I spent Tuesday with the radio regulator's market surveillance laboratory. They measure how much radio power a phone puts into the head (SAR). They need a small six-axis robot arm on a wheeled bench, which moves a field probe through a liquid-filled phantom while a phone is held underneath. They tender for several sister authorities too: about 100 benches a year.

What it must fit:
- Phantom: SAM twin type to IEC 62209. Its deck is 474 × 950 mm and its basin 180 mm deep, with about 20 litres of liquid. The probe hangs upright over the whole basin floor, and also touches four reference marks on the deck.
- Probe: 290 mm from its M12 coupling to the tip. It is fragile and will now and then touch the shell.
- Phone: 110 × 46 × 19 mm, held against either ear, level and tilted by 15°, and against the flat section. No metal within 150 mm of it during a measurement.
- Tool face: ISO 9409-1-31.5-4-M5. They will also mount tools of their own, up to 5 kg, with the centre of gravity 100 mm in front of the face and 50 mm off its axis.
- Drive cabinet, supplied separately: 200 V, 1,200 W.

What it must do:
- Bring the probe back to a point within 0.2 mm.
- Stand on 1.0 × 1.1 m of floor, castors included and loose leads not, with the phantom's rim no higher than 1.25 m.
- Weigh no more than 170 kg without liquid, and never tip while the arm moves.
- Meet IP40. The liquid lies open under the arm, so nothing may drip into it.

The tender asks that the laboratory's own technicians can repair it with ordinary hand tools, and that wearing parts come from more than one maker.

# The design

**Reach over an open basin**

The phantom fixes the arm's size. The probe, its sprung mount and a holder put the tip 410 mm below the wrist point. With the tip on the basin floor the wrist is 230 mm above the table, and on a deck mark it is 410 mm above. I put the shoulder at 350 mm, between the two, so that little reach is lost in height.

The arm's axis stands 205 mm from the phantom's deck, near the middle of a 395 mm wide table. The far edge of the basin floor is then 576 mm away. The shoulder sits 100 mm in front of the axis, which leaves 476 mm across and 120 mm down, or 491 mm. Links of 265 and 270 mm give 535 mm. Links 25 mm shorter would give 485 mm and miss the edge; longer ones add torque. The farthest deck mark lies 4 mm beyond an upright reach: a miss, taken up at the end.

**Five kilograms at full stretch**

I estimate 4 kg for the upper arm, 5 for the elbow, 3 for the forearm and 1.5 for the wrist. With the arm level and the tool's centre 100 mm in front of the flange:

- A2 holds 9.81 × (5×0.71 + 4×0.13 + 5×0.265 + 3×0.385 + 1.5×0.535) = 72 N m. A 400 W motor through 100:1 is rated at 87.
- A3 holds 9.81 × (5×0.445 + 3×0.12 + 1.5×0.27) = 29 N m. A 200 W motor through a 26:48 belt and 50:1 is rated at 33.
- A4 and A5 see 49 N at 182 mm, or 8.9 N m. Their 100 W motors, each with a 26:45 belt and 50:1, give 13 and 11.
- A6 sees 49 N at 50 mm, or 2.5 N m, against 5.4 from 50 W and 50:1.
- A1 carries no weight about its axis. Its peak of 178 N m turns an inertia of about 5.5 kg m² at 32 rad/s².

For the gears I weigh planetary heads against strain wave units. Three arc minutes of backlash at 0.7 m is 0.6 mm, three times the allowance, so all six are strain wave, each with a crossed roller output bearing. The bearing of A1 is good for 313 N m of tilt. The level arm puts 9.81 × (7.35 + 18.5×0.1) = 90 N m on it, but I estimate 285 at A2's peak torque. That leaves 9 % on an estimate, so the bearing isn't shown to hold: the load must be worked out again from weighed links before release.

Bending hardly loads the links. Halfway along the upper arm, two walls of 65 × 5 mm stand about 144 mm apart, so Z is about 45,000 mm³, and 72 N m gives 1.6 MPa. Casting and stiffness set the walls.

**Where the motors go**

Motors 1 and 2 sit on their axes. Motor 3 would stick out of the upper arm, so it lies crosswise in a tail behind the elbow and drives by belt. The tail costs travel: A2 stops 45° behind upright, before the elbow meets the column's hood. Motor 6 could lie in the forearm and drive through bevel gears, but their backlash would add to the probe's error. I put it on the tilting wrist, which runs in a fork with the reducer of A5 on one side and a 6805 ball bearing on the other. The bearing's outer ring is free to slide, so the two supports do not fight.

**Wires inside, one lead outside**

Loose cables would drag through the liquid. The trunk rolls in a loop round A1 behind a removable band, and a second loop rolls round the A2 reducer. A3 and A4 have hollow shafts of 21 and 19 mm bore. Acetal sleeves inside them keep the leads off shafts that turn at up to 3,400 rpm. A plugged junction in the elbow lets belts 3 and 4 come off without drawing the harness. The probe's own lead hangs outside, so with the probe fitted A4 and A6 are held within ±90°.

**A bench that is half steel, half wood**

The arm wants a stiff table and the phone wants no metal. A single steel frame is simplest, but its apron would pass 110 mm beside and 78 mm above the phone at the ear, which is 135 mm away. So there are two tables. The robot's is welded from steel tube under a 12 mm plate. The phantom's is glued beech with a plywood shelf, tied to the other by nylon rods. The nearest steel is then a rail 145 mm across and 83 mm up, or 167 mm.

The phone's positioner is acetal with nylon thumb screws. It slides 560 mm along the shelf and 50 mm to each side, turns, and tilts from −10° to +20° about the earpiece. Two lift stages of 115 and 135 mm bring the phone up, and leave about 240 mm under the shell for loading it.

**Making a hundred a year**

The links, the hood and the upper arm's cover are sand cast in A356. Milling such deep shells from solid would turn most of the block into chips, and die casting tools are not justified at 100 a year. Casting asks for draft, even walls and 2 mm pads where a seat is cut. The small covers are printed in PA12, which needs no tool and takes sunk screw wells. Driven pulleys, motor adapters and the probe holder are 6061; the trunnion and tool flange are C45; motor plates and the hood bracket are laser-cut steel. Motors, reducers, belts, seals, the phantom and the sprung probe mount are bought.

**Putting it together**

The tables are bolted together first, then the positioner and the phantom go in. The base is bolted and dowelled down, and drive 1 is lowered into it. The column is screwed on from above, the trunk is laid round the pedestal, and drive 2 and the upper arm follow. The elbow is built as a unit. Each belt is hung on its motor's pulley on the bench and slides onto a driven pulley without flanges. The dowel that clocks each link to its reducer is pressed into the bare link, so no press force passes the rollers. Once axes 1 to 5 are set with gauge pins, the holes in the elbow's cup are plugged and the covers close. The probe's holder and the probe follow, and A6 is set by a pin through the holder.

**Check against the brief**

- Basin floor with the probe upright: met, 491 of 535 mm at the farthest edge.
- Reference marks: two are met upright, at 253 and 499 of 535 mm. The nearest lies inside the arm's fold, as A3 stops at 135°, so the arm must reach it over backwards; that pose is to be tested. The far one needs 539 mm, so the probe must lean by about 1° there. Missed as an upright touch: the laboratory must allow the lean, or the forearm must grow by 5 mm.
- Probe safe when it touches: the mount yields 6 mm at 3 N and opens a stop contact. At the locked speed A2 lowers the tip at 1.3 rad/s × 0.476 m = 0.62 m/s, which uses up the 6 mm in 10 ms, before contactors and brakes can act: missed. The controller needs a slower approach speed, set from the stopping time. Stopping distance to be tested. It yields only along the probe, so a sideways touch on the steep walls is not caught: missed there. It needs a mount that also gives way sideways and opens the contact; how truly that springs back has to be tested.
- Phone positions: met for the given phone. The ears take 260 of 280 mm along the shelf, 49 of 50 mm across and 15 of 20° of tilt. At the flat section only 2 mm of lift is left, so a thinner phone needs packing. The cradle's 47 mm channel takes nothing wider.
- No metal within 150 mm: met, 167 mm.
- Tool face: met, with four M5 on 31.5 mm, a 40 mm rim, a 20 mm recess and a 5 mm pin hole. ISO 9409-1 has a hole for the locating pin, and a pin that stood out of the face would ask for a hole in every tool. So the pin is glued into the probe's holder and reaches 5 mm into the flange. Payload of 5 kg: not shown yet. By estimate the rated torques cover it on every axis, with A3 closest at 29 of 33 N m, or 30 with the tool's 50 mm offset turned to the worst side; the link masses are still to be weighed, and the tilt ratings of reducers 3 to 6 to be confirmed.
- Return within 0.2 mm: to be tested.
- Floor area: met, about 0.94 × 0.99 m with every castor swung outward and the pendant lying on the table, whose edge it overhangs; the phone's slide, pulled right out, makes the 0.99 m 1.02 m. Rim height: met, 1.13 m.
- Mass: 150 kg by estimate, to be weighed.
- Tipping: the controller is locked to a quarter of the arm's speeds and accelerations. I then estimate 121 N m against 370 N m of weight. Unlocked, A1 could reach 9.2 kg m × 32 rad/s² × 1.48 m = 436 N m and tip the bench, so I specify the lock as a safety-rated limit, which cuts the motors through the cabinet's two contactors. An emergency stop isn't in the 121: A1's brake gives 1.3 × 80 = 104 N m, or 19 rad/s² and about 260 N m of tipping, and gear friction adds to it. That sum must be finished before release. To be tested.
- 200 V and 1,200 W: the motors' ratings add up to 1,250 W. At quarter speed, rated torques need about 550 W at the shafts, so it is met only with that lock.
- IP40: the seams at A1 and A2 are 0.7 mm. The 2 mm gaps at forearm and wrist lead to closed reducers and a bearing. The one at the elbow leads to a cup, whose floor has two fixture holes of 6.6 mm and a gauge hole of 4 mm. They would let the wire into the upper arm, so each has a plug. To be tested with the 1 mm wire.
- No drips: O-rings and lip seals close the grease rooms. To be tested.
- Repair with hand tools: screws, plugs and slotted motor plates make most of it possible; to be tried by a technician. The wrist bearing is pressed onto its trunnion, and to change it alone takes a puller and a press. So each bench brings a spare trunnion with its bearing and liner already on, which a hex key changes. That spare isn't in the model yet.
- Wearing parts from several makers: met for belts (HTD 3M), the wrist bearing (6805) and O-rings, all standard sizes. Open for the motors' brakes and the sprung probe mount, which need a second maker named. Missed for the reducers, whose housings are made to order. A second maker must build them to the same drawings, at the cost of new samples and tests.

The model below doesn't have the spare trunnion or the probe mount that gives way sideways. Please hold its release until that mount is settled, the load on A1's bearing and the tipping at an emergency stop are worked out, and the motors' cut-out is tested. The second reducer maker must be ready by the tender.

design.py (build123d, millimetres) builds the pieces and their assembly, and ends with product, the parts list, where each made piece names the folder of its shop programs. Its other words: bodies: what moves as one, the first standing still; joins: how the copies of a body hold; joints: a tree, each at 0 in the pose drawn; stops: copies that meet at the end of a range; couples: gears, screws, belts and cables; cables: drawn only; order: each copy with the way it comes from, and how far; show: about six seconds of the product at work; yearly: how many are made in a year; spec: the ratings, loads, sizes and flows of such a product; drives: what moves each axis; tools: tool points with their payload; tolerances: datums, sizes and fits that matter, by piece. Part 1 of 4:

FILE: design.py
"""Six-axis robot arm with a field probe, on a two-table bench for the SAR testing of phones."""
import math
from collections import namedtuple
from functools import cache

from build123d import *


X, Y, Z = Vector(1, 0, 0), Vector(0, 1, 0), Vector(0, 0, 1)
PITCH = {3: 0.5, 4: 0.7, 5: 0.8, 6: 1, 8: 1.25, 10: 1.5, 12: 1.5, 16: 1.5, 20: 1.5, 25: 1.5}
CLEAR = {3: 3.4, 4: 4.5, 5: 5.5, 6: 6.6, 8: 9, 10: 11}
LEAD_IN = 0.5
PLAY = 0.04  # comes off every spigot and shaft that slips into a seat
EDGE_BREAK = 0.4  # on the cut edges of pieces that are too large to tumble
SEAM = 0.7  # between the machined edges of turning links: it keeps out the 1 mm wire of IP 40

# ---- Skeleton. In each link's frame x runs along the link and y along A2, toward the upper arm's side ("near").
TABLE_H, ROBOT_X, BASE_HEADING = 1130, 204, 270
SHOULDER_X, SHOULDER_Z, UPPER_L, FORE_L, FLANGE_L = 100, 350, 265, 270, 75
POSE = {"A1": -54.5, "A2": 35.5, "A3": 75, "A4": 0, "A5": 68.5, "A6": 0}
# A2 ends 45 behind upright, before the elbow comes down on the hood.
TRAVEL = {"A1": (-170, 170), "A2": (-45, 135), "A3": (-135, 135), "A4": (-190, 190), "A5": (-135, 135), "A6": (-360, 360)}

# ---- Strain wave gears in housings made to order; step, front, back, end and tail are depths behind the output face
# Size 25 runs in a crossed roller bearing of 80 pitch diameter, good for 313 N m of tilt; A2's peak torque puts 285 on that of A1
Gear = namedtuple("Gear", "out_d out_pcd out_n out_m body_d flange_d pcd n m ring step front back pilot_d end pitch_d shaft_d tail hollow")
GEAR_25 = Gear(80, 42, 8, 8, 107, 107, 96, 10, 5, 20, 8, 36, 46, 67, 49, 62, 14, 54, 0)
GEAR_20 = Gear(54, 40, 8, 5, 72, 93, 82, 8, 4, 12, 3, 28, 38, 56, 46, 50, 30, 69, 21)
GEAR_17 = Gear(46, 35, 6, 4, 62, 79, 71, 6, 4, 11, 3, 30, 38, 48, 45, 43, 25, 58, 19)
GEAR_FLAT = Gear(34, 24, 6, 4, 49, 62, 56, 6, 3, 9, 3, 13, 23, 46, 26, 43, 8, 37, 0)
GEAR_14 = Gear(38, 30, 4, 4, 49, 62, 56, 6, 3, 9, 3, 15, 27, 42, 30, 35, 8, 34, 0)
# The dowel that clocks each link to its gear's output: diameter, distance from the axis, length in the gear and in the link
# It is pressed into the bare link (m6 in H7) and slips into the gear, so that no press force passes the rollers. That of A5 goes in between the fork's cheeks.
Dowel = namedtuple("Dowel", "d radius inside outside")
DOWELS = {GEAR_25: Dowel(6, 34, 10, 10), GEAR_20: Dowel(4, 20, 5, 5), GEAR_17: Dowel(4, 17.5, 5, 5), GEAR_FLAT: Dowel(4, 12, 3.5, 6.5), GEAR_14: Dowel(4, -15, 5, 5)}
FLANGE_SCREW_SPREAD = 17  # the tool flange's screws stand in two opposite pairs, clear of the ISO threads and pin hole
# ---- Servomotors; stator, brake and encoder are lengths
Motor = namedtuple("Motor", "frame pcd n m pilot_d shaft_d shaft_l rotor_d stator brake encoder flange")
MOTOR_400 = Motor(60, 70, 4, 5, 50, 14, 30, 32, 62, 28, 20, 7)
MOTOR_200 = Motor(60, 70, 4, 4, 50, 11, 20, 30, 46, 28, 20, 6)
MOTOR_100 = Motor(40, 46, 2, 4, 30, 8, 20, 20, 49, 22, 16, 6)
MOTOR_50 = Motor(38, 30, 4, 3, 20, 8, 20, 18, 46, 24, 18, 0)
MOTOR_SIZES = {"400 W": MOTOR_400, "200 W": MOTOR_200, "100 W": MOTOR_100, "50 W": MOTOR_50}
# ---- HTD 3M belt stages: teeth, pulley width, belt width, centre distance
Stage = namedtuple("Stage", "teeth width belt_w centres")
STAGE_3, STAGE_4, STAGE_5 = Stage(48, 13, 9, 91), Stage(45, 10, 6, 40.2), Stage(45, 10, 6, 134)
BELT_PITCH, MOTOR_TEETH, PITCH_LINE, BELT_BACK, TOOTH_DEPTH, TOOTH_GAP, TOOTH_TIP_R = 3, 26, 0.38, 1.2, 1.3, 2, 0.2
KEY_W, KEY_OUT, KEYWAY, SET_SCREW_L = {8: 3, 11: 4, 14: 5, 25: 4, 30: 4}, 1.2, 1.4, 4  # parallel keys by shaft diameter
ADAPTER_FLANGE, ADAPTER_L, ADAPTER_D, SEAL_D, SEAL_AT, SEAL_W = 10, 20, 84, 24, 9, 6
PLATE_T, SLOT_TRAVEL, CLAMP_D, CLAMP_BORE, CLAMP_T = 4, 4, 58, 24, 3
# ---- Hard stops, one to four degrees past the ranges
# A1: a rib of the column meets a sleeved pin of tough steel. A runaway at full speed and load (100 J) bends the pin 38 degrees at 7 kN; it is then renewed.
# Its post stands where the trunk's bend never comes (from 180 degrees round to 55), and outside the trunk's upper run.
STOP_1_R, STOP_1_D, STOP_1_IN, STOP_1_L, STOP_SLEEVE_D, STOP_SLEEVE_L, STOP_POST_Z, RIB_1_W, RIB_1_Z = 75, 10, 31, 70, 14, 20, 168, 9, 190
# A2 and A3: a bolt's head or a hardened pin runs into a buffer 27 long on either side of a cast rib; halved in length they take 45 J and 17 J.
Buffer = namedtuple("Buffer", "inner outer flank angle thick")
BUFFER_2, BUFFER_3 = Buffer(57, 80, 6.5, 29, 20), Buffer(47.5, 55.5, 6.7, 38, 15)
STOP_2_R, STOP_BOSS_H, RIB_2_ANGLE, PIN_2_ANGLE = 69, 22, 225, 52
STOP_3_R, STOP_3_D, STOP_3_IN, STOP_3_L = 50.8, 8, 15.5, 32
TRACK_W, TRACK_DEPTH, TRACK_START = 16, 16, 21  # a clearance cut takes what stands proud of the cup's wall where the A3 pin passes, from this angle beside the rib
STOP_5_R, STOP_5_D, PIN_5_ANGLE, NOTCH_5_ANGLE = 36.5, 6, 155, 22
# ---- Mastering: with an axis at zero, a gauge pin passes through reamed holes of both links; at A4 the forearm's cheek meets the pin
GAUGE_D, SMALL_GAUGE_D = 4, 3
GAUGE_1, GAUGE_2_R, GAUGE_3, GAUGE_4_Z, GAUGE_5_X, GAUGE_6 = (-8, 59), 75, (-50, 12), 40, 32, (19, 19)
# ---- Sleeves that keep the harness off the fast hollow shafts: bore, flange, length beyond the output face, hole that grips the nose
Sleeve = namedtuple("Sleeve", "gear bore flange_d nose seat_d")
SLEEVE_3, SLEEVE_4, SLEEVE_FLANGE = Sleeve(GEAR_20, 17, 27, 7, None), Sleeve(GEAR_17, 15, 25, 7, 19), 2
SLEEVE_TIGHT, SLEEVE_LEAD = 0.1, 1  # the roll sleeve carries the wrist's clamp, so its nose is pressed into the forearm: interference and lead-in
HUB_RING_D, RING_GLAND, SMALL_GLAND, PORT_M = 28, 1.5, 1.1, 12  # glands for 2 and 1.5 cord, grease port
PIVOT_RING_D, FLANGE_RING_D = 16, 22  # glands of the O-rings that shut the output bores of reducers 5 and 6
PAD = 2  # cast pads stand this much over the seats that are cut in them

# ---- Base
FOOT_W, FOOT_R, FOOT_H, FOOT_BOLTS = 200, 20, 17, 160
DECK_Z, SPIGOT_Z, PEDESTAL_Z = 92, 104, 151
BAND_D, BAND_WALL, BAND_ARC, BAND_SCREW_Z, BAND_SCREW_IN = 178, 2, 179.7, 99, 8  # two half shells; angles of each, and of its screws from the ends
BUSH_D, BUSH_L, TRUNK_D, BUNDLE_D, WRIST_BUNDLE_D = 22, 5, 16.5, 15, 11.5  # clamps' hole and length, and the bundles that they grip
TRUNK_IN_R, TRUNK_OUT_R, LOOP_2_R = 69, 62, 67.5  # where the cables pass deck, column floor and shoulder
PANEL_X, PANEL_Z, PANEL_W, PANEL_H = -125, 43, 96, 64
# ---- Outlines in the arm's plane: circles (x, z, radius, share of the inset) that a taut line wraps, counter-clockwise
BARREL_R, COLUMN_SIDE, COLUMN_FAR, WALL_2_Y = 88, 73.5, -82, 23
RING_R, RING_Z, HUB_R, HUB_Z, UNDER_Z, FLOOR_Z = 95, 188, 47, 205, 209, 222
RING_EDGE = ((RING_R, FLOOR_Z - 7), (RING_R - 2, FLOOR_Z - 3), (RING_R - 7, FLOOR_Z))
COLUMN_LINE = ((SHOULDER_X, SHOULDER_Z, BARREL_R, 1), (28, 230, 16, 1), (94, 232, 18, 1))
CHIN_LINE = ((-108, 190, 10, 1), (-108, 262, 10, 1), (-141, 262, 10, 1), (-138, 190, 10, 1))
HOOD_LINE = ((70, 374, 40, 1), (-132, 314, 42, 1), (-95, 286, 70, 1), (70, 256, 40, 1))
HOOD_W, HOOD_WALL, HOOD_FRONT, CHIN_W, SPACER_L, HOOD_SEAT, COVER_WALL, DOME_R, DOME_H = 73, 4, 27, 54, 60, 4, 3, 72, 23
HOOD_GAP, HOOD_SEAL_T = 1.5, 2
BRACKET_X, BRACKET_T, BRACKET_W, BRACKET_TOP, BRACKET_TOE = -92, 4, 112, 346, -32
BOARD_W, BOARD_H, BOARD_T, BOARD_Z, BOARD_LIFT = 86, 68, 1.6, 306, 10
UPPER_LINE = ((0, 0, BARREL_R, 1), (UPPER_L, 0, 61, 0.85))
UPPER_IN, UPPER_RIM, UPPER_CROWN, UPPER_WALL, UPPER_COVER_WALL, UPPER_HUB, CUP_R, CUP_Y, CUP_BACK = 77, 142, 166, 5, 4, 89, 56, 111, 119
COLUMN_NEAR, BAND_H = UPPER_IN - SEAM, RING_Z - DECK_Z - SEAM
UPPER_FLOOR = 87  # the floor is this high round the shoulder's hub
SIGHT_Y, SIGHT_ANGLE, MARK_Y, MARK_ANGLE = 89, 25, 96, 4
ELBOW_LINE = ((-78, 0, 58, 1), (110, 0, 56, 1))
ELBOW_FRONT, ELBOW_WALL_X, ELBOW_NEAR, ELBOW_BOSS, ELBOW_FAR, PLATE_3_Y = 50, 42, 64, 75, -67, 42
BRIDGE_X, BRIDGE_T, BRIDGE_FOOT, JUNCTION_Z, ELBOW_TOP_SEAT = 29, 12, 8, 50, 54
FORE_LINE = ((0, 0, 59, 1), (FORE_L, 0, 41, 0.45))
FORE_ROOT, FORE_CUP, FORE_WALL, RIM_Y, FORE_CROWN, FORK_Y = 52, 86, 93, 46, 70, 33
CROTCH_X, CROTCH_R, CROTCH_NOSE, ACCESS_D = 120, 54, 166, 46
FITTING_X, FITTING_Y = 214, 62
WRIST_D, WRIST_REAR, WRIST_FRONT, WRIST_Y, MOTOR_6_X = 58, -28, 39, 31, 24
CAP_D, CAP_L, CAP_FLANGE = 42, 54, 3
BEARING_BORE, BEARING_D, BEARING_W, BEARING_FLOAT = 25, 37, 7, 1  # 6805; its outer ring slides, and stands off the seat's floor
TRUNNION_D, TRUNNION_FLANGE, TRUNNION_T, TRUNNION_BORE = 40, 56, 3, 18
FLANGE_D, FLANGE_T, FLANGE_PCD, FLANGE_RECESS = 40, 9, 31.5, 20  # ISO 9409-1-31.5-4-M5
RECESS = 2  # depth of the pilot for a reducer's output
HOLDER_W, HOLDER_BACK, HOLDER_STEP, HOLDER_FRONT, PROBE_TIP = 60, 68, 73, 100, 410
LEAD_X, MOUNT_M, MOUNT_IN, MOUNT_NOSE, OVERTRAVEL, COUPLING_M, COUPLING_L = 82, 16, 12, 12, 6, 12, 8

# ---- Bench
TABLE_D, PHANTOM_W, STAND_W, TOP_T, LEG, CASTOR_H, SHELF_Z = 950, 475, 395, 12, 50, 65, 237
TUBE_WALL, RAIL_H, FOOT_T, TRAY_T = 3, 90, 8, 2
APRON_H, STRETCHER_H, BOARD_THICK, TENON_L, TENON_T, TENON_SHOULDER = 95, 40, 20, 16, 10, 9
TIE_Z = (400, 890)
# SAM twin phantom of IEC 62209: 150 of liquid and 30 of freeboard over the ears and the flat section; the wall is 2, and 6 at the ears
BASIN_DEPTH, HEAD_DEPTH, SHELL_T, EAR_T, DECK_T, EAR, EAR_SIZE, EAR_TO_MOUTH = 180, 75, 2, 6, 3, (-235, 288), (14, 24), 32
PHANTOM_MARKS = ((-432, 0), (-142, 0), (-44, 0), (-190, -446))  # the probe is taught the phantom's place at these
# Half of the twin-head basin from the back of the flat section over one head, and the same points at its floor
BASIN_RIM = ((-396, 0), (-389, 62), (-360, 130), (-328, 176), (-315, 220), (-323, 268), (-337, 315), (-333, 366), (-298, 410), (-240, 423), (-172, 407),
             (-135, 355), (-125, 295), (-104, 258), (-122, 222), (-138, 180), (-182, 158), (-190, 115), (-163, 66), (-154, 0))
BASIN_FLOOR = ((-372, 0), (-364, 55), (-330, 115), (-285, 165), (-262, 215), (-258, 262), (-261, 294), (-260, 318), (-250, 334), (-234, 339), (-215, 332),
               (-201, 312), (-188, 284), (-181, 260), (-184, 238), (-198, 215), (-226, 178), (-222, 113), (-189, 57), (-178, 0))
POST_X, POST_Y, SLIDE_T, SADDLE_T, SCALE_T, STOP_BAR_T, DISC_D, DISC_T, ARC_T = -238, -150, 15, 12, 12, 8, 130, 12, 15

Cut = namedtuple("Cut", "kind d depth way at")  # kind: drill, tap, ream, seat (bored to fit) or spot (flat floor); at: the mouths


def ring(centre, way, pcd, count, start=0):
    """Points on a bolt circle about an axis, counted from x (from y, if the axis is x)."""
    first = Y if abs(way.X) > 0.5 else X
    return [Vector(centre) + first.rotate(Axis((0, 0, 0), way), start + 360 * k / count) * pcd / 2 for k in range(count)]


def flange_ring(gear, centre, way):
    return ring(centre, way, gear.pcd, gear.n, 180 / gear.n)


def output_ring(gear, centre, way):
    if gear is GEAR_14:
        return [at for side in (1, -1) for at in ring(centre, way, gear.out_pcd, gear.out_n // 2, 90 + side * FLANGE_SCREW_SPREAD)]
    return ring(centre, way, gear.out_pcd, gear.out_n, 180 / gear.out_n)


def dowel_hole(gear, centre, way, depth):
    """In the face that lies on a gear's output."""
    return Cut("ream", DOWELS[gear].d, depth, way, ring(centre, way, 2 * DOWELS[gear].radius, 1))


def motor_ring(motor, centre, way):
    return ring(centre, way, motor.pcd, motor.n, 45)


def pairs(points, y):
    """Each (x, z) and its mirror image below the link's centre line."""
    return [(x, y, side * z) for x, z in points for side in (1, -1)]


def polar(x, y, z, radius, angle):
    """A point about an axis along y; the angle runs from x toward z."""
    return Vector(x + radius * math.cos(math.radians(angle)), y, z + radius * math.sin(math.radians(angle)))


def facing(at, way):
    """The place of a round piece at a point, with its z along a way."""
    first = Y if abs(way.X) > 0.5 else X
    return Plane(Vector(at), x_dir=first - way * first.dot(way), z_dir=way).location


UPPER_SCREWS = ((-64, 48), (18, 78), (122, 67), (220, 57), (297, 42))
FORE_SCREWS = ((66, 38), (164, 32), (238, 28))
TIP_SCREWS = ((302, 14),)
ELBOW_SCREWS = ((-20, 50), (-127, 15))
PLATE_3_SCREWS = ((-56, 37), (-80, 37))
MOTOR_5_X = FORE_L - STAGE_5.centres
PLATE_5_SCREWS = ((MOTOR_5_X, 33),)
BRIDGE_SCREWS = ((BRIDGE_X + BRIDGE_T / 2, 42),)
PLATE_4_Y, PLATE_4_Z = -54, 29  # belt 4's screws stand outside the rim, where a key reaches them with the cover off
JUNCTION_SCREWS, EARTH_SCREW = ((12, -32), (-6, -20)), (11, 38)
CHEEK_POCKET_Y, WRIST_PLUG_X, WRIST_PLUG_Z, WRIST_PLUG_H = FORK_Y + 6, 201, 20, 15
WRIST_PLUG_SCREWS = [(WRIST_PLUG_X + x, CHEEK_POCKET_Y, WRIST_PLUG_Z) for x in (-4, 4)]
BRACKET_SCREWS = [(x, side * y) for x, y in ((-46, 34), (-39, 49)) for side in (1, -1)]
HOOD_SCREWS = [(y, z) for z in (326, 274) for y in (48, -48)]
PANEL_SCREWS = [(y, PANEL_Z + z) for y in (-42, 42) for z in (-26, 26)]
PANEL_PORTS = {"power": (-20, PANEL_Z + 9), "signal": (20, PANEL_Z + 9), "air": (0, PANEL_Z - 15), "earth": (-24, PANEL_Z - 17)}
PANEL_THREADS = (25, 20, 12, 4)
BOARD_HOLES = [(x * (BOARD_W / 2 - 4.5), y * (BOARD_H / 2 - 4.5)) for x in (-1, 1) for y in (-1, 1)]
VALVE_Y, JUNCTION_Y, BLOCK_Z, BLOCK_SCREWS, BLOCK_DEPTH, PORT_STEP, PLUG_L = 40, -25, 259, 24, 36, 11, 14
SHOULDER = Vector(SHOULDER_X, 0, SHOULDER_Z)
FOOT_HOLES = [(x * FOOT_BOLTS / 2, y * FOOT_BOLTS / 2) for x in (-1, 1) for y in (-1, 1)]

BASE_CUTS = {
    "foot bolts": Cut("drill", 12, FOOT_H + 1, Z, [(x, y, 0) for x, y in FOOT_HOLES]),
    "foot dowels": Cut("ream", 6, FOOT_H + 1, Z, [(66, 92, 0), (66, -92, 0)]),
    "bolt seats": Cut("spot", 21, 2, -Z, [(x, y, FOOT_H) for x, y in FOOT_HOLES]),
    "adapter face": Cut("spot", GEAR_25.flange_d + 2, PAD, -Z, [(0, 0, PEDESTAL_Z + PAD)]),
    "adapter seat": Cut("seat", ADAPTER_D, 17, -Z, [(0, 0, PEDESTAL_Z)]),
    "reducer screws": Cut("tap", 5, 14, -Z, flange_ring(GEAR_25, (0, 0, PEDESTAL_Z), Z)),
    "stop pin": Cut("ream", STOP_1_D + PLAY, STOP_1_IN, -Z, [(0, STOP_1_R, STOP_POST_Z)]),
    "gauge hole": Cut("ream", GAUGE_D, 8, -Z, [(*GAUGE_1, STOP_POST_Z)]),
    "cable way": Cut("drill", BUSH_D, 12, -Z, [(-TRUNK_IN_R, 0, DECK_Z)]),
    "panel screws": Cut("tap", 4, 8, X, [(PANEL_X, y, z) for y, z in PANEL_SCREWS]),
}
BAND_STARTS, BAND_HOLES = [middle - BAND_ARC / 2 for middle in (0, 180)], (BAND_SCREW_IN, BAND_ARC - BAND_SCREW_IN)
BAND_SCREWS = [Cut("tap", 4, 9, -way, [way * (BAND_D / 2 - BAND_WALL) + Z * BAND_SCREW_Z]) for way in [X.rotate(Axis.Z, start + turn) for start in BAND_STARTS for turn in BAND_HOLES]]
COLUMN_CUTS = {
    "output pilot": Cut("seat", GEAR_25.out_d, RECESS, Z, [(0, 0, HUB_Z)]),
    "output screws": Cut("drill", CLEAR[8], 18, Z, output_ring(GEAR_25, (0, 0, HUB_Z + RECESS), Z)),
    "O-ring gland": Cut("spot", HUB_RING_D, RING_GLAND, Z, [(0, 0, HUB_Z + RECESS)]),
    "grease port": Cut("tap", PORT_M, 20, Z, [(0, 0, HUB_Z + RECESS + RING_GLAND)]),
    "plug seat": Cut("spot", 21, PAD, -Z, [(0, 0, FLOOR_Z + PAD)]),
    "output dowel": dowel_hole(GEAR_25, (0, 0, HUB_Z + RECESS), Z, DOWELS[GEAR_25].outside),
    "A1 gauge hole": Cut("ream", GAUGE_D, FLOOR_Z - UNDER_Z + 1, Z, [(*GAUGE_1, UNDER_Z)]),
    "trunk way": Cut("drill", BUSH_D, FLOOR_Z - HUB_Z + 2, Z, [(-TRUNK_OUT_R, 0, HUB_Z)]),
    "bracket screws": Cut("tap", 4, FLOOR_Z - UNDER_Z + 2, Z, [(x, y, UNDER_Z) for x, y in BRACKET_SCREWS]),
    "A2 gauge hole": Cut("ream", GAUGE_D, 8, -Y, [polar(SHOULDER_X, COLUMN_NEAR - 2, SHOULDER_Z, GAUGE_2_R, RIB_2_ANGLE)]),
    "adapter seat": Cut("seat", ADAPTER_D, 13, -Y, [SHOULDER + Y * WALL_2_Y]),
    "reducer screws": Cut("tap", 5, 14, -Y, flange_ring(GEAR_25, SHOULDER + Y * WALL_2_Y, Y)),
    "adapter face": Cut("spot", GEAR_25.flange_d + 5, PAD, -Y, [SHOULDER + Y * (WALL_2_Y + PAD)]),
    "cable way": Cut("drill", BUSH_D, 13, -Y, [polar(SHOULDER_X, WALL_2_Y, SHOULDER_Z, LOOP_2_R, 180)]),
    "dome screws": Cut("tap", 4, 12, Y, ring(SHOULDER + Y * COLUMN_FAR, Y, 130, 4, 45)),
}
HOOD_CUTS = {
    "screw wells": Cut("spot", 10, 22 - HOOD_SEAT, X, [(BRACKET_X - SPACER_L - 22, y, z) for y, z in HOOD_SCREWS]),
    "screws": Cut("drill", 6, HOOD_SEAT + PAD + 1, X, [(BRACKET_X - SPACER_L - HOOD_SEAT, y, z) for y, z in HOOD_SCREWS]),
    "spacer seats": Cut("spot", 18, PAD, -X, [(BRACKET_X - SPACER_L + PAD, y, z) for y, z in HOOD_SCREWS]),
}
BRACKET_CUTS = {
    "clinch nuts": Cut("drill", 6.4, BRACKET_T + 3, X, [(BRACKET_X, y, z) for y, z in HOOD_SCREWS]),
    "standoffs": Cut("drill", 4.2, BRACKET_T + 3, X, [(BRACKET_X, y, BOARD_Z + z) for y, z in BOARD_HOLES]),
    "block screws": Cut("drill", CLEAR[3], BRACKET_T + 3, X, [(BRACKET_X, y + side * BLOCK_SCREWS / 2, BLOCK_Z) for y in (VALVE_Y, JUNCTION_Y) for side in (1, -1)]),
}
UPPER_CUTS = {
    "shoulder pilot": Cut("seat", GEAR_25.out_d, RECESS, Y, [(0, UPPER_IN, 0)]),
    "shoulder screws": Cut("drill", CLEAR[8], 13, Y, output_ring(GEAR_25, (0, UPPER_IN + RECESS, 0), Y)),
    "O-ring gland": Cut("spot", HUB_RING_D, RING_GLAND, Y, [(0, UPPER_IN + RECESS, 0)]),
    "grease port": Cut("tap", PORT_M, 15, Y, [(0, UPPER_IN + RECESS + RING_GLAND, 0)]),
    "shoulder dowel": dowel_hole(GEAR_25, (0, UPPER_IN + RECESS, 0), Y, 13),
    "stop bolts": Cut("tap", 10, STOP_BOSS_H + 3.5, Y, [polar(0, UPPER_IN, 0, STOP_2_R, side * PIN_2_ANGLE) for side in (1, -1)]),
    "A2 gauge hole": Cut("ream", GAUGE_D, UPPER_FLOOR - UPPER_IN + 1, Y, [polar(0, UPPER_IN, 0, GAUGE_2_R, RIB_2_ANGLE - 90)]),
    "cable way": Cut("drill", BUSH_D, UPPER_FLOOR - UPPER_IN + 1, Y, [(LOOP_2_R, UPPER_IN, 0)]),
    "A3 gauge hole": Cut("ream", GAUGE_D, 9, Y, [(UPPER_L + GAUGE_3[0], CUP_Y, GAUGE_3[1])]),
    "elbow dowel": dowel_hole(GEAR_20, (UPPER_L, CUP_Y + RECESS, 0), Y, 9),
    "cup floor": Cut("spot", GEAR_20.body_d + 6, PAD, Y, [(UPPER_L, CUP_Y - PAD, 0)]),  # runs beside the bearing's outer ring
    "elbow pilot": Cut("seat", GEAR_20.out_d, RECESS, Y, [(UPPER_L, CUP_Y, 0)]),
    "elbow screws": Cut("drill", CLEAR[5], 9, Y, output_ring(GEAR_20, (UPPER_L, CUP_Y + RECESS, 0), Y)),
    "sleeve recess": Cut("spot", SLEEVE_3.flange_d, SLEEVE_FLANGE, Y, [(UPPER_L, CUP_Y + RECESS, 0)]),
    "elbow cable way": Cut("drill", 20.5, 9, Y, [(UPPER_L, CUP_Y + RECESS, 0)]),
    "shoulder screw seat": Cut("spot", CLAMP_D + 2, 2, -Y, [(0, UPPER_HUB + 2, 0)]),
    "elbow screw seat": Cut("spot", 52, 2, -Y, [(UPPER_L, CUP_BACK + 2, 0)]),
    "earth screw": Cut("tap", 3, 7.5, -Y, [(UPPER_L - GEAR_20.out_pcd / 2, CUP_BACK, 0)]),
    "cover screws": Cut("tap", 4, 8, -Y, pairs(UPPER_SCREWS, UPPER_RIM)),
}
# The casting is bolted to the mill's fixture through four holes; at the shoulder the heads lie in wells, under the face that is milled
UPPER_FIXTURE = ((0, 66), (UPPER_L, 46))
UPPER_FIXTURE_CUT = Cut("drill", CLEAR[6], 14, Y, pairs(UPPER_FIXTURE[:1], UPPER_IN) + pairs(UPPER_FIXTURE[1:], CUP_Y))
# On the elbow end: a sight hole to each buffer of A3, and two zero marks
UPPER_END_CUTS = [Cut("drill", d, depth, -polar(0, 0, 0, 1, side * angle), [polar(UPPER_L, y, 0, 60.5, side * angle)])
                  for d, depth, y, angle in ((4, 6, SIGHT_Y, SIGHT_ANGLE), (3, 3, MARK_Y, MARK_ANGLE)) for side in (1, -1)]
UPPER_COVER_CUTS = {
    "screw wells": Cut("spot", 8, 14, -Y, pairs(UPPER_SCREWS, UPPER_RIM + 18)),
    "screws": Cut("drill", CLEAR[4], 5, Y, pairs(UPPER_SCREWS, UPPER_RIM)),
}
ELBOW_CUTS = {
    "A3 pilot": Cut("seat", GEAR_20.pilot_d, 17, -Y, [(0, ELBOW_BOSS, 0)]),
    "A3 screws": Cut("tap", 4, 11, -Y, flange_ring(GEAR_20, (0, ELBOW_BOSS, 0), Y)),
    "stop pin": Cut("ream", STOP_3_D + PLAY, 17, -Y, [(-STOP_3_R, ELBOW_BOSS, 0)]),
    "A3 gauge hole": Cut("ream", GAUGE_D, 8, -Y, [(GAUGE_3[0], ELBOW_BOSS, GAUGE_3[1])]),
    "A4 gauge hole": Cut("ream", GAUGE_D, 5, -X, [(ELBOW_FRONT, RIM_Y + GAUGE_D / 2, GAUGE_4_Z)]),
    "A4 pilot": Cut("seat", GEAR_17.pilot_d, 10, -X, [(ELBOW_FRONT, 0, 0)]),
    "A4 screws": Cut("tap", 4, 11, -X, flange_ring(GEAR_17, (ELBOW_FRONT, 0, 0), X)),
    "bridge screws": Cut("tap", 4, 10, Y, pairs(BRIDGE_SCREWS, -RIM_Y)),
    "screw wells": Cut("spot", 6.5, 4, -Z, [(x, y, ELBOW_TOP_SEAT + 4) for x, y in (*JUNCTION_SCREWS, EARTH_SCREW)]),
    "junction screws": Cut("drill", CLEAR[3], 5, -Z, [(x, y, ELBOW_TOP_SEAT) for x, y in JUNCTION_SCREWS]),
    "earth screw": Cut("tap", 3, 7, -Z, [(*EARTH_SCREW, ELBOW_TOP_SEAT)]),
    "plate screws": Cut("tap", 4, 8, Y, pairs(PLATE_3_SCREWS, PLATE_3_Y)),
    "cover screws": Cut("tap", 3, 7, Y, pairs(ELBOW_SCREWS, -RIM_Y)),
}
FORE_CUTS = {
    "cup floor": Cut("spot", GEAR_17.body_d + 6, PAD, X, [(FORE_CUP - PAD, 0, 0)]),  # runs beside the bearing's outer ring
    "output pilot": Cut("seat", GEAR_17.out_d, RECESS, X, [(FORE_CUP, 0, 0)]),
    "output screws": Cut("drill", CLEAR[4], 8, X, output_ring(GEAR_17, (FORE_CUP + RECESS, 0, 0), X)),
    "output screw seats": Cut("spot", 8, PAD, -X, output_ring(GEAR_17, (FORE_WALL + PAD, 0, 0), X)),
    "sleeve recess": Cut("spot", SLEEVE_4.flange_d, SLEEVE_FLANGE, X, [(FORE_CUP + RECESS, 0, 0)]),
    "cable way": Cut("ream", SLEEVE_4.seat_d, 8, X, [(FORE_CUP + RECESS, 0, 0)]),  # H7
    "output dowel": dowel_hole(GEAR_17, (FORE_CUP + RECESS, 0, 0), X, 8),
    "earth seat": Cut("spot", 8, PAD / 2, -X, [(FORE_WALL + PAD, -GEAR_17.out_pcd / 2, 0)]),
    "earth screw": Cut("tap", 3, 8.5, X, [(FORE_CUP + RECESS, -GEAR_17.out_pcd / 2, 0)]),
    "gauge hole": Cut("ream", GAUGE_D, RIM_Y - FORK_Y + 1, -Y, [(FORE_L + GAUGE_5_X, RIM_Y, 0)]),
    "reducer well": Cut("spot", GEAR_FLAT.flange_d + 1, 4, Y, [(FORE_L, -RIM_Y, 0)]),
    "reducer seat": Cut("seat", GEAR_FLAT.body_d, 10, Y, [(FORE_L, 4 - RIM_Y, 0)]),
    "trunnion seat": Cut("seat", TRUNNION_D, RIM_Y - FORK_Y + 1, -Y, [(FORE_L, RIM_Y, 0)]),  # bored in line with the reducer's seat
    "reducer screws": Cut("tap", 3, 10, Y, flange_ring(GEAR_FLAT, (FORE_L, 4 - RIM_Y, 0), Y)),
    "plate screws": Cut("tap", 4, 8, Y, pairs(PLATE_5_SCREWS, -RIM_Y)),
    "belt cover screws": Cut("tap", 3, 7, Y, pairs(FORE_SCREWS, -RIM_Y)),
    "trunnion screws": Cut("tap", 3, 6, -Y, ring((FORE_L, RIM_Y, 0), Y, 48, 4, 45)),
    "stop pins": Cut("ream", STOP_5_D + PLAY, RIM_Y - FORK_Y + 1, -Y, [polar(FORE_L, RIM_Y, 0, STOP_5_R, side * PIN_5_ANGLE) for side in (1, -1)]),
    "cable cover screws": Cut("tap", 3, 7, -Y, pairs(FORE_SCREWS + TIP_SCREWS, RIM_Y)),
    "plug screws": Cut("tap", 3, 7.5, -Y, WRIST_PLUG_SCREWS),
}
WRIST_CUTS = {
    "motor room": Cut("spot", 46, MOTOR_6_X - WRIST_REAR, X, [(WRIST_REAR, 0, 0)]),
    "cap screws": Cut("tap", 3, 6, X, ring((WRIST_REAR, 0, 0), X, 52, 4, 45)),
    "O-ring gland": Cut("spot", GEAR_14.pilot_d + 4, SMALL_GLAND, -X, [(WRIST_FRONT, 0, 0)]),
    "reducer pilot": Cut("seat", GEAR_14.pilot_d, 9 - SMALL_GLAND, -X, [(WRIST_FRONT - SMALL_GLAND, 0, 0)]),
    "stop faces": Cut("spot", 12, 5, -Y, [polar(0, WRIST_Y + 1, 0, STOP_5_R, side * NOTCH_5_ANGLE) for side in (1, -1)]),
    "motor pilot": Cut("seat", MOTOR_50.pilot_d, 7, -X, [(WRIST_FRONT - 9, 0, 0)]),
    "motor screws": Cut("drill", CLEAR[3], 7, -X, motor_ring(MOTOR_50, (WRIST_FRONT - 9, 0, 0), X)),
    "reducer screws": Cut("tap", 3, 9, -X, flange_ring(GEAR_14, (WRIST_FRONT, 0, 0), X)),
    "output pilot": Cut("seat", GEAR_FLAT.out_d, RECESS, Y, [(0, -WRIST_Y, 0)]),
    "output screws": Cut("drill", CLEAR[4], 7, Y, output_ring(GEAR_FLAT, (0, RECESS - WRIST_Y, 0), Y)),
    "output O-ring gland": Cut("spot", PIVOT_RING_D, SMALL_GLAND, Y, [(0, RECESS - WRIST_Y, 0)]),
    "screw seat": Cut("spot", 33, WRIST_Y + 23.5, -Y, [(0, WRIST_Y, 0)]),
    "bearing seat": Cut("seat", BEARING_D, BEARING_W, -Y, [(0, WRIST_Y, 0)]),  # H7
    "output dowel": dowel_hole(GEAR_FLAT, (0, RECESS - WRIST_Y, 0), Y, 7),
    "gauge hole": Cut("ream", GAUGE_D, 5, -Y, [(GAUGE_5_X, WRIST_Y, 0)]),
}
ADAPTER_CUTS = {
    "reducer screws": Cut("drill", CLEAR[5], ADAPTER_FLANGE + 1, Z, flange_ring(GEAR_25, (0, 0, -ADAPTER_FLANGE), Z)),
    "motor screws": Cut("tap", 5, 10, Z, motor_ring(MOTOR_400, (0, 0, -ADAPTER_L), Z)),
}
BRIDGE_CUTS = {
    "plate screws": Cut("tap", 4, BRIDGE_T + 2, X, [(BRIDGE_X, PLATE_4_Y, side * PLATE_4_Z) for side in (1, -1)]),
    "room for the motor screws": Cut("drill", 5, BRIDGE_T + 2, X, [at for at in motor_ring(MOTOR_100._replace(n=4), (BRIDGE_X, -STAGE_4.centres, 0), X) if at.Y < -RIM_Y]),
    "foot screws": Cut("drill", CLEAR[4], BRIDGE_FOOT + 2, Y, pairs(BRIDGE_SCREWS, -RIM_Y - BRIDGE_FOOT)),
}
TRUNNION_CUTS = {
    "screws": Cut("drill", CLEAR[3], TRUNNION_T + 1, -Z, ring((0, 0, TRUNNION_T), Z, 48, 4, 45)),
    "jacking threads": Cut("tap", 3, TRUNNION_T + 1.5, -Z, ring((0, 0, TRUNNION_T), Z, 48, 2, 90)),
}
CAP_CUTS = {"screws": Cut("drill", CLEAR[3], CAP_FLANGE + 1, Z, ring((0, 0, 0), Z, 52, 4, 45))}
FLANGE_CUTS = {
    "screw wells": Cut("spot", 7.5, 4.5, -Z, output_ring(GEAR_14, (0, 0, FLANGE_T), Z)),
    "screws": Cut("drill", CLEAR[4], 5, -Z, output_ring(GEAR_14, (0, 0, FLANGE_T - 4.5), Z)),
    "tool threads": Cut("tap", 5, FLANGE_T + 2, -Z, ring((0, 0, FLANGE_T), Z, FLANGE_PCD, 4, 45)),
    "tool pin": Cut("ream", 5, FLANGE_T + 1, -Z, [(FLANGE_PCD / 2, 0, FLANGE_T)]),
    "output dowel": Cut("ream", DOWELS[GEAR_14].d, FLANGE_T + 1, -Z, [(DOWELS[GEAR_14].radius, 0, FLANGE_T)]),
}
HOLDER_CUTS = {
    "flange pilot": Cut("seat", FLANGE_D + PLAY, FLANGE_L - HOLDER_BACK, X, [(HOLDER_BACK, 0, 0)]),
    "pin": Cut("ream", 5, 7, X, [(FLANGE_L, FLANGE_PCD / 2, 0)]),
    "screw wells": Cut("spot", 10, 12, -X, ring((HOLDER_FRONT, 0, 0), X, FLANGE_PCD, 4, 45)),
    "screws": Cut("drill", CLEAR[5], 14, -X, ring((HOLDER_FRONT - 12, 0, 0), X, FLANGE_PCD, 4, 45)),
    "mount thread": Cut("tap", MOUNT_M, MOUNT_IN + 3, -X, [(HOLDER_FRONT, 0, 0)]),
    "terminal room": Cut("drill", MOUNT_M - PITCH[MOUNT_M], 10, X, [(FLANGE_L, 0, 0)]),
    "gauge well": Cut("spot", 5, 22, -X, [(HOLDER_FRONT, *GAUGE_6)]),
    "gauge hole": Cut("ream", SMALL_GAUGE_D, 11, X, [(HOLDER_BACK, *GAUGE_6)]),
    "gland thread": Cut("tap", 12, 11, Z, [(LEAD_X, 0, -HOLDER_W / 2)]),
    "lead way": Cut("drill", 10.5, HOLDER_W / 2, Z, [(LEAD_X, 0, -HOLDER_W / 2)]),
}


# ---------------------------------------------------------------- Features
def block(x0, x1, y0, y1, z0, z1, r=0, along=Axis.Z):
    with BuildPart() as part:
        with Locations((x0, y0, z0)):
            Box(x1 - x0, y1 - y0, z1 - z0, align=Align.MIN)
        if r:
            fillet(part.edges().filter_by(along) if along else part.edges(), r)
    return part.part


def turned(profile, at=(0, 0, 0), way=Z):
    """The closed profile of (radius, height) points, revolved; a third number rounds that corner."""
    with BuildPart() as part:
        with BuildSketch(Plane.XZ) as section:
            Polygon(*[corner[:2] for corner in profile], align=None)
            for corner in profile:
                if len(corner) > 2:
                    fillet(section.vertices().sort_by_distance(corner[:2])[0], corner[2])
        revolve(axis=Axis.Z)
    return facing(at, way) * part.part


def rod(d, length, at=(0, 0, 0), way=Z, draft=0):
    return turned([(0, 0), (d / 2, 0), (d / 2 - length * math.tan(math.radians(draft)), length), (0, length)], at, way)


def tube(d, bore, z0, z1):
    return turned([(bore / 2, z0), (d / 2, z0), (d / 2, z1), (bore / 2, z1)])


def key(unit, height, z0, z1):
    """The parallel key in the shaft of a motor or gear, or its keyway in a hub."""
    return block(unit.shaft_d / 2 - 1.5, unit.shaft_d / 2 + height, -KEY_W[unit.shaft_d] / 2, KEY_W[unit.shaft_d] / 2, z0, z1)


def pilot_hole(cut):
    """Diameter and depth of the drilled hole under a thread or a reamed hole."""
    if cut.kind == "tap":
        return round(cut.d - PITCH[cut.d], 1), cut.depth + 2 * PITCH[cut.d]
    return round(cut.d - 0.2, 1), cut.depth + 1


def machine(cuts):
    """Takes holes and seats out of the piece being built."""
    for cut in cuts:
        r, floor = cut.d / 2, [(0, cut.depth)]
        if cut.kind in ("tap", "ream"):
            d, depth = pilot_hole(cut)
            floor = [(d / 2, cut.depth), (d / 2, depth), (0, depth + d / 2 * math.tan(math.radians(20)))]
        mouth = [(r + LEAD_IN, 0), (r, LEAD_IN)] if cut.kind == "seat" else [(r, 0)]
        hole = turned([(0, 0), *mouth, (r, cut.depth), *floor])
        add([facing(at, cut.way) * hole for at in cut.at], mode=Mode.SUBTRACT)


def break_edges(*faces):
    """Chamfers the outlines of these faces of the piece being built."""
    chamfer([edge for face in faces for edge in face.outer_wire().edges()], EDGE_BREAK)


def outline(circles, y, inset=0):
    """The taut line round the circles, at y, drawn in by the inset."""
    discs = [(x, z, r - inset * share) for x, z, r, share in circles]
    spans = list(zip(discs, discs[1:] + discs[:1]))
    turns = [math.degrees(math.atan2(b[1] - a[1], b[0] - a[0]) - math.acos((a[2] - b[2]) / math.dist(a[:2], b[:2]))) for a, b in spans]
    edges = []
    for (a, b), come, go in zip(spans, turns[-1:] + turns, turns):
        arc = [polar(a[0], y, a[1], a[2], turn) for turn in (come, come + (go - come) % 360 / 2, go)]
        edges += [Edge.make_three_point_arc(*arc), Edge.make_line(arc[2], polar(b[0], y, b[1], b[2], go))]
    return Wire(edges)


def crown(y0, inset0, y1, inset1, lean0=3, lean1=80):
    """Rows (y, inset) along a rounded edge that leans from lean0 to lean1 degrees off y."""
    leans = [math.radians(lean0 + (lean1 - lean0) * k / 4) for k in range(5)]
    part = lambda f, a: (f(a) - f(leans[0])) / (f(leans[-1]) - f(leans[0]))
    return [(y0 + (y1 - y0) * part(math.sin, a), inset0 + (inset1 - inset0) * part(math.cos, a)) for a in leans]


def skin(circles, *runs, wall=0):
    """A body lofted across the arm through runs of rows (y, inset); with a wall, the room inside it."""
    circles = [(x, z, r - wall, share) for x, z, r, share in circles]
    with BuildPart() as part:
        for run in runs:
            loft([Face(outline(circles, y, inset)) for y, inset in run])
    return part.part


def between(x0, x1):
    return block(x0, x1, -200, 200, -200, 500)


def radial_lug(centre, angle, r0, r1, width, height, way=Y):
    """A drafted lug that stands along y, at an angle about the centre."""
    with BuildPart() as part:
        with BuildSketch(Plane(Vector(centre), x_dir=polar(0, 0, 0, 1, angle), z_dir=way)):
            with Locations(((r0 + r1) / 2, 0)):
                RectangleRounded(r1 - r0, width, 3)
        extrude(amount=height, taper=1)
    return part.part


def toward_wall(at, circles, step):
    """A point moved outward from the centre line of a link."""
    x, _, z = at
    return Vector(at) + Vector(x - min(max(x, circles[0][0]), circles[1][0]), 0, z).normalized() * step


def screw_wells(points, way, inside, m, seat=4, rim_centre=None):
    """Bosses in a cover, each with a sunk screw. Wells close to a round rim run out through it, so that no thin lip is left."""
    r = m + 0.2
    for at in points:
        add(rod(2 * m + 4, 30, at, way) & inside)
    add([turned([(0, -1), (CLEAR[m] / 2, -1), (CLEAR[m] / 2, seat), (r, seat), (r, 40), (0, 40)], at, way) for at in points], mode=Mode.SUBTRACT)
    if rim_centre:
        add([Plane(at, x_dir=Vector(at) - Vector(rim_centre), z_dir=way) * block(0, 3 * r, -r, r, seat, 40) for at in points], mode=Mode.SUBTRACT)


# ---------------------------------------------------------------- Base
@cache
def base_casting(stock=0):
    spigot = BAND_D / 2 - BAND_WALL + stock
    with BuildPart() as part:
        with BuildSketch(Plane.XY.offset(-stock)):
            RectangleRounded(FOOT_W, FOOT_W, FOOT_R)
        extrude(amount=FOOT_H + stock, taper=2)
        with BuildSketch(Plane.XZ):
            with BuildLine():
                Polyline((97.5, 66), (99, 0), (0, 0), (0, PEDESTAL_Z + stock), (54, PEDESTAL_Z + stock), (55.5, DECK_Z + 3), (58, DECK_Z), (80, DECK_Z), (80.5, SPIGOT_Z),
                         (spigot - stock / 5, SPIGOT_Z), (spigot, DECK_Z + stock), (90 - stock / 5, DECK_Z + stock), *([(90, DECK_Z)] if stock else []))
                RadiusArc((90, DECK_Z), (97.5, 66), 56)
            make_face()
        revolve(axis=Axis.Z)
        with BuildSketch(Plane.XY.offset(-stock)):  # connector box
            with Locations((PANEL_X + 27.5, 0)):
                RectangleRounded(64, PANEL_W + 12, 3)
        extrude(amount=79 + stock, taper=2)
        if not stock:
            split(bisect_by=Plane.YZ.offset(PANEL_X))
        with BuildSketch(Plane.XY.offset(DECK_Z)):  # post of the A1 stop
            with Locations((0, STOP_1_R - 10)):
                RectangleRounded(32, 41, 7)
        extrude(amount=STOP_POST_Z + stock - DECK_Z, taper=1)
        add(rod(GEAR_25.flange_d + 3, 50, Z * (PEDESTAL_Z + PAD), Z, -1), mode=Mode.SUBTRACT)
        add(turned([(0, -5), (90, -5), (89.7, 8), (93, 18), (92, 66, 30), (86, DECK_Z - 7, 5), (49, DECK_Z - 7, 5), (48, PEDESTAL_Z - 24, 5), (40, PEDESTAL_Z - 15), (40, PEDESTAL_Z + 5), (0, PEDESTAL_Z + 5)]), mode=Mode.SUBTRACT)
        add(block(PANEL_X - 10, -70, -36, 36, PANEL_Z - 27, PANEL_Z + 27, 6, Axis.X), mode=Mode.SUBTRACT)
        add(block(PANEL_X + 13, -70, -46, 46, 8, 72, 5, None), mode=Mode.SUBTRACT)
    return part.part


def make_base():
    with BuildPart() as part:
        add(base_casting())
        machine([*BASE_CUTS.values(), *BAND_SCREWS])
    return part.part


def make_band():  # one of two half shells, which come off sideways to lay or renew the trunk
    with BuildPart() as part:
        with BuildSketch(Plane.XZ):
            with Locations((BAND_D / 2 - BAND_WALL, 0)):
                Rectangle(BAND_WALL, BAND_H, align=Align.MIN)
        revolve(axis=Axis.Z, revolution_arc=BAND_ARC)
        add([rod(5, BAND_D, Z * (BAND_SCREW_Z - DECK_Z), X.rotate(Axis.Z, turn)) for turn in BAND_HOLES], mode=Mode.SUBTRACT)
    return part.part


def make_connector_panel():
    with BuildPart() as part:
        with BuildSketch():
            with Locations((0, PANEL_Z)):
                RectangleRounded(PANEL_W, PANEL_H, 5)
            with Locations(*PANEL_SCREWS):
                Circle(CLEAR[4] / 2, mode=Mode.SUBTRACT)
            for at, d in zip(PANEL_PORTS.values(), PANEL_THREADS):
                with Locations(at):
                    Circle(d / 2, mode=Mode.SUBTRACT)
        extrude(amount=PLATE_T)
    return part.part


def adapter_profile():
    """Outside and inside, each from the reducer's face toward the motor. The first step inside holds an O-ring 67 x 2."""
    rim, spigot, gear, motor, seal = GEAR_25.flange_d / 2, (ADAPTER_D - PLAY) / 2, GEAR_25.pilot_d / 2, MOTOR_400.pilot_d / 2, SEAL_D / 2
    outside = [(rim, 0), (rim, -ADAPTER_FLANGE), (spigot, -ADAPTER_FLANGE), (spigot, 1 - ADAPTER_L), (spigot - 1, -ADAPTER_L)]
    inside = [(gear + 2.7, 0), (gear + 2.7, -1.5), (gear, -1.5), (gear, -4), (16, -4), (16, -SEAL_AT), (seal + LEAD_IN, -SEAL_AT), (seal, -SEAL_AT - 1), (seal, -SEAL_AT - SEAL_W),
              (10, -SEAL_AT - SEAL_W), (10, 3.5 - ADAPTER_L), (motor, 3.5 - ADAPTER_L), (motor, LEAD_IN - ADAPTER_L), (motor + LEAD_IN, -ADAPTER_L)]
    return outside, inside


def lathe_piece(profile, cuts=()):
    outside, inside = profile
    with BuildPart() as part:
        add(turned(outside + inside[::-1]))
        machine(cuts)
    return part.part


def make_clamp_ring():  # spreads the load of the output screws over the cast hub
    with BuildPart() as part:
        with BuildSketch():
            Circle(CLAMP_D / 2)
            Circle(CLAMP_BORE / 2, mode=Mode.SUBTRACT)
            with Locations(*output_ring(GEAR_25, (0, 0, 0), Z)):
                Circle(CLEAR[8] / 2, mode=Mode.SUBTRACT)
        extrude(amount=CLAMP_T)
    return part.part


def stop_buffer(size):  # polyurethane of 95 Shore A
    with BuildPart() as part:
        with BuildSketch():
            Circle(size.outer)
            Circle(size.inner, mode=Mode.SUBTRACT)
            slope = math.tan(math.radians(size.angle))
            Polygon((size.flank / slope, size.flank), (size.outer, size.flank), (size.outer, size.outer * slope), align=None, mode=Mode.INTERSECT)
        extrude(amount=size.thick)
    return part.part


def make_shoulder_buffer():
    return stop_buffer(BUFFER_2)


def make_elbow_buffer():
    return stop_buffer(BUFFER_3)


def make_motor_adapter():
    return lathe_piece(adapter_profile(), ADAPTER_CUTS.values())


# ---------------------------------------------------------------- Column
@cache
def column_casting(stock=0):
    with BuildPart() as room:
        add(skin(COLUMN_LINE, crown(-68, 3, -72, 6.5), [(-68, 3), (0, 0)], [(0, 0), (67, 3)], wall=6))
        add(block(-20, 40, -62, 62, FLOOR_Z - 20, 382, 8, Axis.X))  # window under the hood
        add([block(0, HOOD_FRONT - 1, -16, 16, 370, 404), block(0, 36, -16, 16, 370, 393)])  # way for a straight key to the A1 screws
        add(rod(2 * BARREL_R + 4, 70, SHOULDER + Y * (WALL_2_Y - 12), Y), mode=Mode.SUBTRACT)
        split(bisect_by=Plane.XY.offset(FLOOR_Z))
    with BuildPart() as part:
        add(skin(COLUMN_LINE, [(0, 0), (COLUMN_SIDE, 1.8)], [(0, 0), (-68, 2)], crown(-68, 2, COLUMN_FAR + 2, 12)))
        add([rod(2 * BARREL_R - 5, 5 + stock, SHOULDER + Y * (COLUMN_NEAR - 5), Y, 2), rod(2 * DOME_R + 2, 5 + stock, SHOULDER + Y * (COLUMN_FAR + 5), -Y, 5)])
        add(turned([(0, RING_Z - stock), (RING_R, RING_Z - stock), *RING_EDGE, (0, FLOOR_Z)]))
        add(turned([(0, RING_Z - 3), (RING_R - 8, RING_Z - 3), (RING_R - 8.5, UNDER_Z, 3), (HUB_R + 3, UNDER_Z, 6), (HUB_R, HUB_Z), *([(HUB_R - 0.2, HUB_Z - stock)] if stock else []), (0, HUB_Z - stock)]), mode=Mode.SUBTRACT)
        with BuildSketch(Plane.YZ):  # rib of the A1 stop, cut away over the trunk
            Polygon((-54, UNDER_Z + 1), (4 - RING_R, UNDER_Z + 1), (4 - RING_R, RIB_1_Z), (6 - STOP_1_R, RIB_1_Z), (-54, HUB_Z), align=None)
        extrude(amount=RIB_1_W / 2, both=True)
        add(room.part, mode=Mode.SUBTRACT)
        add(rod(20, PAD + 1, Z * (FLOOR_Z - 1), Z, 10))
        add(turned([(0, 0), (40, 0), (40, WALL_2_Y + stock), (55, WALL_2_Y + stock), (55.5, WALL_2_Y - 4, 2), (80, WALL_2_Y - 4, 2.5), (81, 90), (0, 90)], SHOULDER, Y), mode=Mode.SUBTRACT)  # room for the cable loop
        add(radial_lug(SHOULDER + Y * (WALL_2_Y - 5), RIB_2_ANGLE, 48, BARREL_R - 3.5, 15, COLUMN_NEAR - WALL_2_Y + 3) - rod(116, 70, SHOULDER + Y * (WALL_2_Y + PAD), Y, -6))  # A2 stop
        add(rod(118, 20, SHOULDER + Y * (COLUMN_FAR - 5), Y), mode=Mode.SUBTRACT)
    return part.part


def make_column():
    with BuildPart() as part:
        add(column_casting())
        machine(COLUMN_CUTS.values())
    return part.part


@cache
def hood_body(wall):
    edge, chin = HOOD_W - 16, CHIN_W - 5
    with BuildPart() as part:
        add(skin(HOOD_LINE, *[run for side in (1, -1) for run in ([(0, 0), (side * edge, 1.5)], crown(side * edge, 1.5, side * (HOOD_W - wall), 17 - wall))], wall=wall))
        add(skin(CHIN_LINE, *[run for side in (1, -1) for run in ([(0, 0), (side * (chin - wall), 1.2)], crown(side * (chin - wall), 1.2, side * (CHIN_W - wall), 5))], wall=wall))
    return part.part


@cache
def hood_shell():
    with BuildPart() as part:
        add(hood_body(0))
        add([hood_body(HOOD_WALL), between(HOOD_FRONT, 200)], mode=Mode.SUBTRACT)
    return part.part


def column_skin(gap):
    return skin(COLUMN_LINE, [(-80, 2), (0, 0)], [(0, 0), (80, 2)], wall=-gap)


@cache
def hood_clearance():
    with BuildPart() as part:
        add([column_skin(HOOD_GAP), rod(2 * (RING_R + HOOD_GAP), 60, Z * (FLOOR_Z + HOOD_GAP), -Z), block(-74, 200, -100, 100, 100, FLOOR_Z + HOOD_GAP)])
    return part.part

@cache
def hood_casting():
    with BuildPart() as part:
        add(hood_shell())
        add([rod(16, 24, (BRACKET_X - SPACER_L + PAD, y, z), -X) & hood_body(1) for y, z in HOOD_SCREWS])
        add(hood_clearance(), mode=Mode.SUBTRACT)
    return part.part


def make_hood_seal():  # a strip along the hood's whole edge, drawn at its free thickness
    squeeze = HOOD_SEAL_T - HOOD_GAP
    with BuildPart() as part:
        add(hood_shell())
        add(hood_clearance(), mode=Mode.INTERSECT)
        add(column_skin(-squeeze), mode=Mode.SUBTRACT)
        add(turned([(0, RING_Z), (RING_R, RING_Z), *RING_EDGE, (0, FLOOR_Z)], -Z * squeeze), mode=Mode.SUBTRACT)
    return part.part


def make_hood():
    with BuildPart() as part:
        add(hood_casting())
        machine(HOOD_CUTS.values())
    return part.part


def dome_body(wall):
    with BuildPart() as part:
        with BuildSketch(Plane.XZ):
            with BuildLine():
                Polyline((40, DOME_H - wall), (0, DOME_H - wall), (0, 0), (DOME_R - wall, 0))
                RadiusArc((40, DOME_H - wall), (DOME_R - wall, 0), 34 - wall)
            make_face()
        revolve(axis=Axis.Z)
    return part.part


def make_dome():
    with BuildPart() as part:
        add(dome_body(0))
        add(dome_body(COVER_WALL), mode=Mode.SUBTRACT)
        screw_wells(ring((0, 0, 0), Z, 130, 4, 45), Z, dome_body(1), 4, rim_centre=(0, 0, 0))
    return part.part


def make_hood_bracket():
    with BuildPart() as part:
        with BuildSketch(Plane.XZ) as section:
            Polygon((BRACKET_X, FLOOR_Z), (BRACKET_TOE, FLOOR_Z), (BRACKET_TOE, FLOOR_Z + BRACKET_T), (BRACKET_X + BRACKET_T, FLOOR_Z + BRACKET_T),
                    (BRACKET_X + BRACKET_T, BRACKET_TOP), (BRACKET_X, BRACKET_TOP), align=None)
            fillet(section.vertices().sort_by_distance((BRACKET_X, FLOOR_Z))[1], BRACKET_T)
            fillet(section.vertices().sort_by_distance((BRACKET_X, FLOOR_Z))[0], 2 * BRACKET_T)
        extrude(amount=BRACKET_W / 2, both=True)
        add(block(BRACKET_X - 1, 0, -16, 16, FLOOR_Z - 1, FLOOR_Z + 16), mode=Mode.SUBTRACT)
        add([rod(5, BRACKET_T, (x, y, FLOOR_Z)) for x, y in BRACKET_SCREWS], mode=Mode.SUBTRACT)
        machine(BRACKET_CUTS.values())
    return part.part


def make_battery_board():
    with BuildPart() as part:
        with BuildSketch():
            Rectangle(BOARD_W, BOARD_H)
            with Locations(*BOARD_HOLES):
                Circle(1.6, mode=Mode.SUBTRACT)
            with Locations((-23.25, 9), (23.25, -3)):  # pegs of the cell holder
                Circle(1.3, mode=Mode.SUBTRACT)
        extrude(amount=BOARD_T)
    return part.part


# ---------------------------------------------------------------- Upper arm
@cache
def upper_arm_casting(stock=0):
    low, high, floor = UPPER_IN - stock, UPPER_RIM + stock, UPPER_IN + UPPER_WALL
    rows = [(low, 1.7), (high, 0)] if stock else [(low, 1.7 + EDGE_BREAK), (low + EDGE_BREAK, 1.7), (high - EDGE_BREAK, 0), (high, EDGE_BREAK)]
    inside = skin(UPPER_LINE, [(low, 1.7), (high + 1, 0)], wall=2)
    with BuildPart() as part:
        add(skin(UPPER_LINE, *zip(rows, rows[1:])))
        add(skin(UPPER_LINE, crown(floor + 4, 1.5, floor, 5), [(floor + 4, 1.5), (high + 1, 0)], wall=UPPER_WALL), mode=Mode.SUBTRACT)
        add(turned([(0, floor - 1), (CUP_R + 5, floor - 1), (CUP_R + 4, CUP_BACK - 1), (34, CUP_BACK - 1), (30, CUP_BACK + 2), (0, CUP_BACK + 2)], (UPPER_L, 0, 0), Y) & inside)
        add([block(UPPER_L - 36, UPPER_L - 18, floor - 1, CUP_BACK - 1, z, z + 14) for z in (46.5, -60.5)])  # webs from the cup to the walls
        add(turned([(0, floor - 1), (125, floor - 1), (92, UPPER_FLOOR), (55, UPPER_FLOOR), (HUB_R, UPPER_HUB + 2), (0, UPPER_HUB + 2)], way=Y) & inside)  # hub and thick floor
        add([radial_lug(Y * (floor - 1), side * PIN_2_ANGLE, STOP_2_R - 11, BARREL_R - 1, 22, STOP_BOSS_H - UPPER_WALL + 1) for side in (1, -1)])
        with BuildSketch(Plane.YZ.offset(20)) as ribs:
            with Locations((floor + 3, 24), (floor + 3, -24)):
                Trapezoid(6, 9, 85, rotation=-90)
            with Locations((floor - 1, 0)):
                Rectangle(2, 70)
            fillet([v for v in ribs.vertices() if abs(v.X - floor) < 0.1 and abs(v.Y) < 30], 3)
        extrude(amount=UPPER_L - 60)
        for at in pairs(UPPER_SCREWS, 0):
            add(turned([(0, high), (9, high), (9, UPPER_RIM - 13), (0, UPPER_RIM - 22)], toward_wall(at, UPPER_LINE, 4.5), Y) & inside)
        add([rod(20 + stock / 3, 5.5 + stock, at, Y, 10) for at in pairs(UPPER_FIXTURE[:1], low)], mode=Mode.SUBTRACT)
        add(rod(2 * CUP_R, CUP_Y - low + 1, (UPPER_L, low - 1, 0), Y, 1), mode=Mode.SUBTRACT)
        add(rod(GEAR_20.body_d + 2, PAD, (UPPER_L, CUP_Y, 0), -Y, 10))  # pad on the cup's floor
        add(radial_lug((UPPER_L, CUP_Y + 1, 0), 0, 47.5, CUP_R + 2.5, 14.5, CUP_Y - low + 1, -Y))  # rib of the A3 stop
    return part.part


def make_upper_arm():
    with BuildPart() as part:
        add(upper_arm_casting())
        with BuildSketch(Plane((UPPER_L, UPPER_IN, 0), x_dir=X, z_dir=Y)):  # track of the A3 stop pin
            SlotArc(Edge.make_circle(CUP_R - TRACK_W / 2, start_angle=TRACK_START, end_angle=360 - TRACK_START), TRACK_W)
        extrude(amount=TRACK_DEPTH, mode=Mode.SUBTRACT)
        machine([UPPER_FIXTURE_CUT, *UPPER_CUTS.values(), *UPPER_END_CUTS])
    return part.part


def upper_cover_body(wall, low, edge=0):
    knee, flare = UPPER_CROWN - 6 - wall * 0.9, (low - UPPER_RIM - 2) / 25
    skirt = [*([(low, flare + edge)] if edge else []), (low + edge, flare), (UPPER_RIM + 2, 0)]
    return skin(UPPER_LINE, *zip(skirt, skirt[1:]), crown(UPPER_RIM + 2, 0, knee, 18 - wall / 2, 22, 62), crown(knee, 18 - wall / 2, UPPER_CROWN - wall, 56, 68, 88), wall=wall * 1.1)


@cache
def upper_cover_casting(stock=0):
    with BuildPart() as part:
        add(upper_cover_body(0, UPPER_RIM - stock, 0 if stock else EDGE_BREAK))
        add(upper_cover_body(UPPER_COVER_WALL, UPPER_RIM - 5), mode=Mode.SUBTRACT)
        inside = upper_cover_body(1, UPPER_RIM - 5)
        for at in pairs(UPPER_SCREWS, UPPER_RIM - stock):
            add(rod(18, 24, toward_wall(at, UPPER_LINE, 3), Y, -3) & inside)
    return part.part


def make_upper_arm_cover():
    with BuildPart() as part:
        add(upper_cover_casting())
        machine(UPPER_COVER_CUTS.values())
        wells = [face for face in part.faces().filter_by(GeomType.CYLINDER) if math.isclose(2 * face.radius, UPPER_COVER_CUTS["screw wells"].d)]
        chamfer([well.edges().filter_by(GeomType.BSPLINE)[0] for well in wells], EDGE_BREAK)
    return part.part
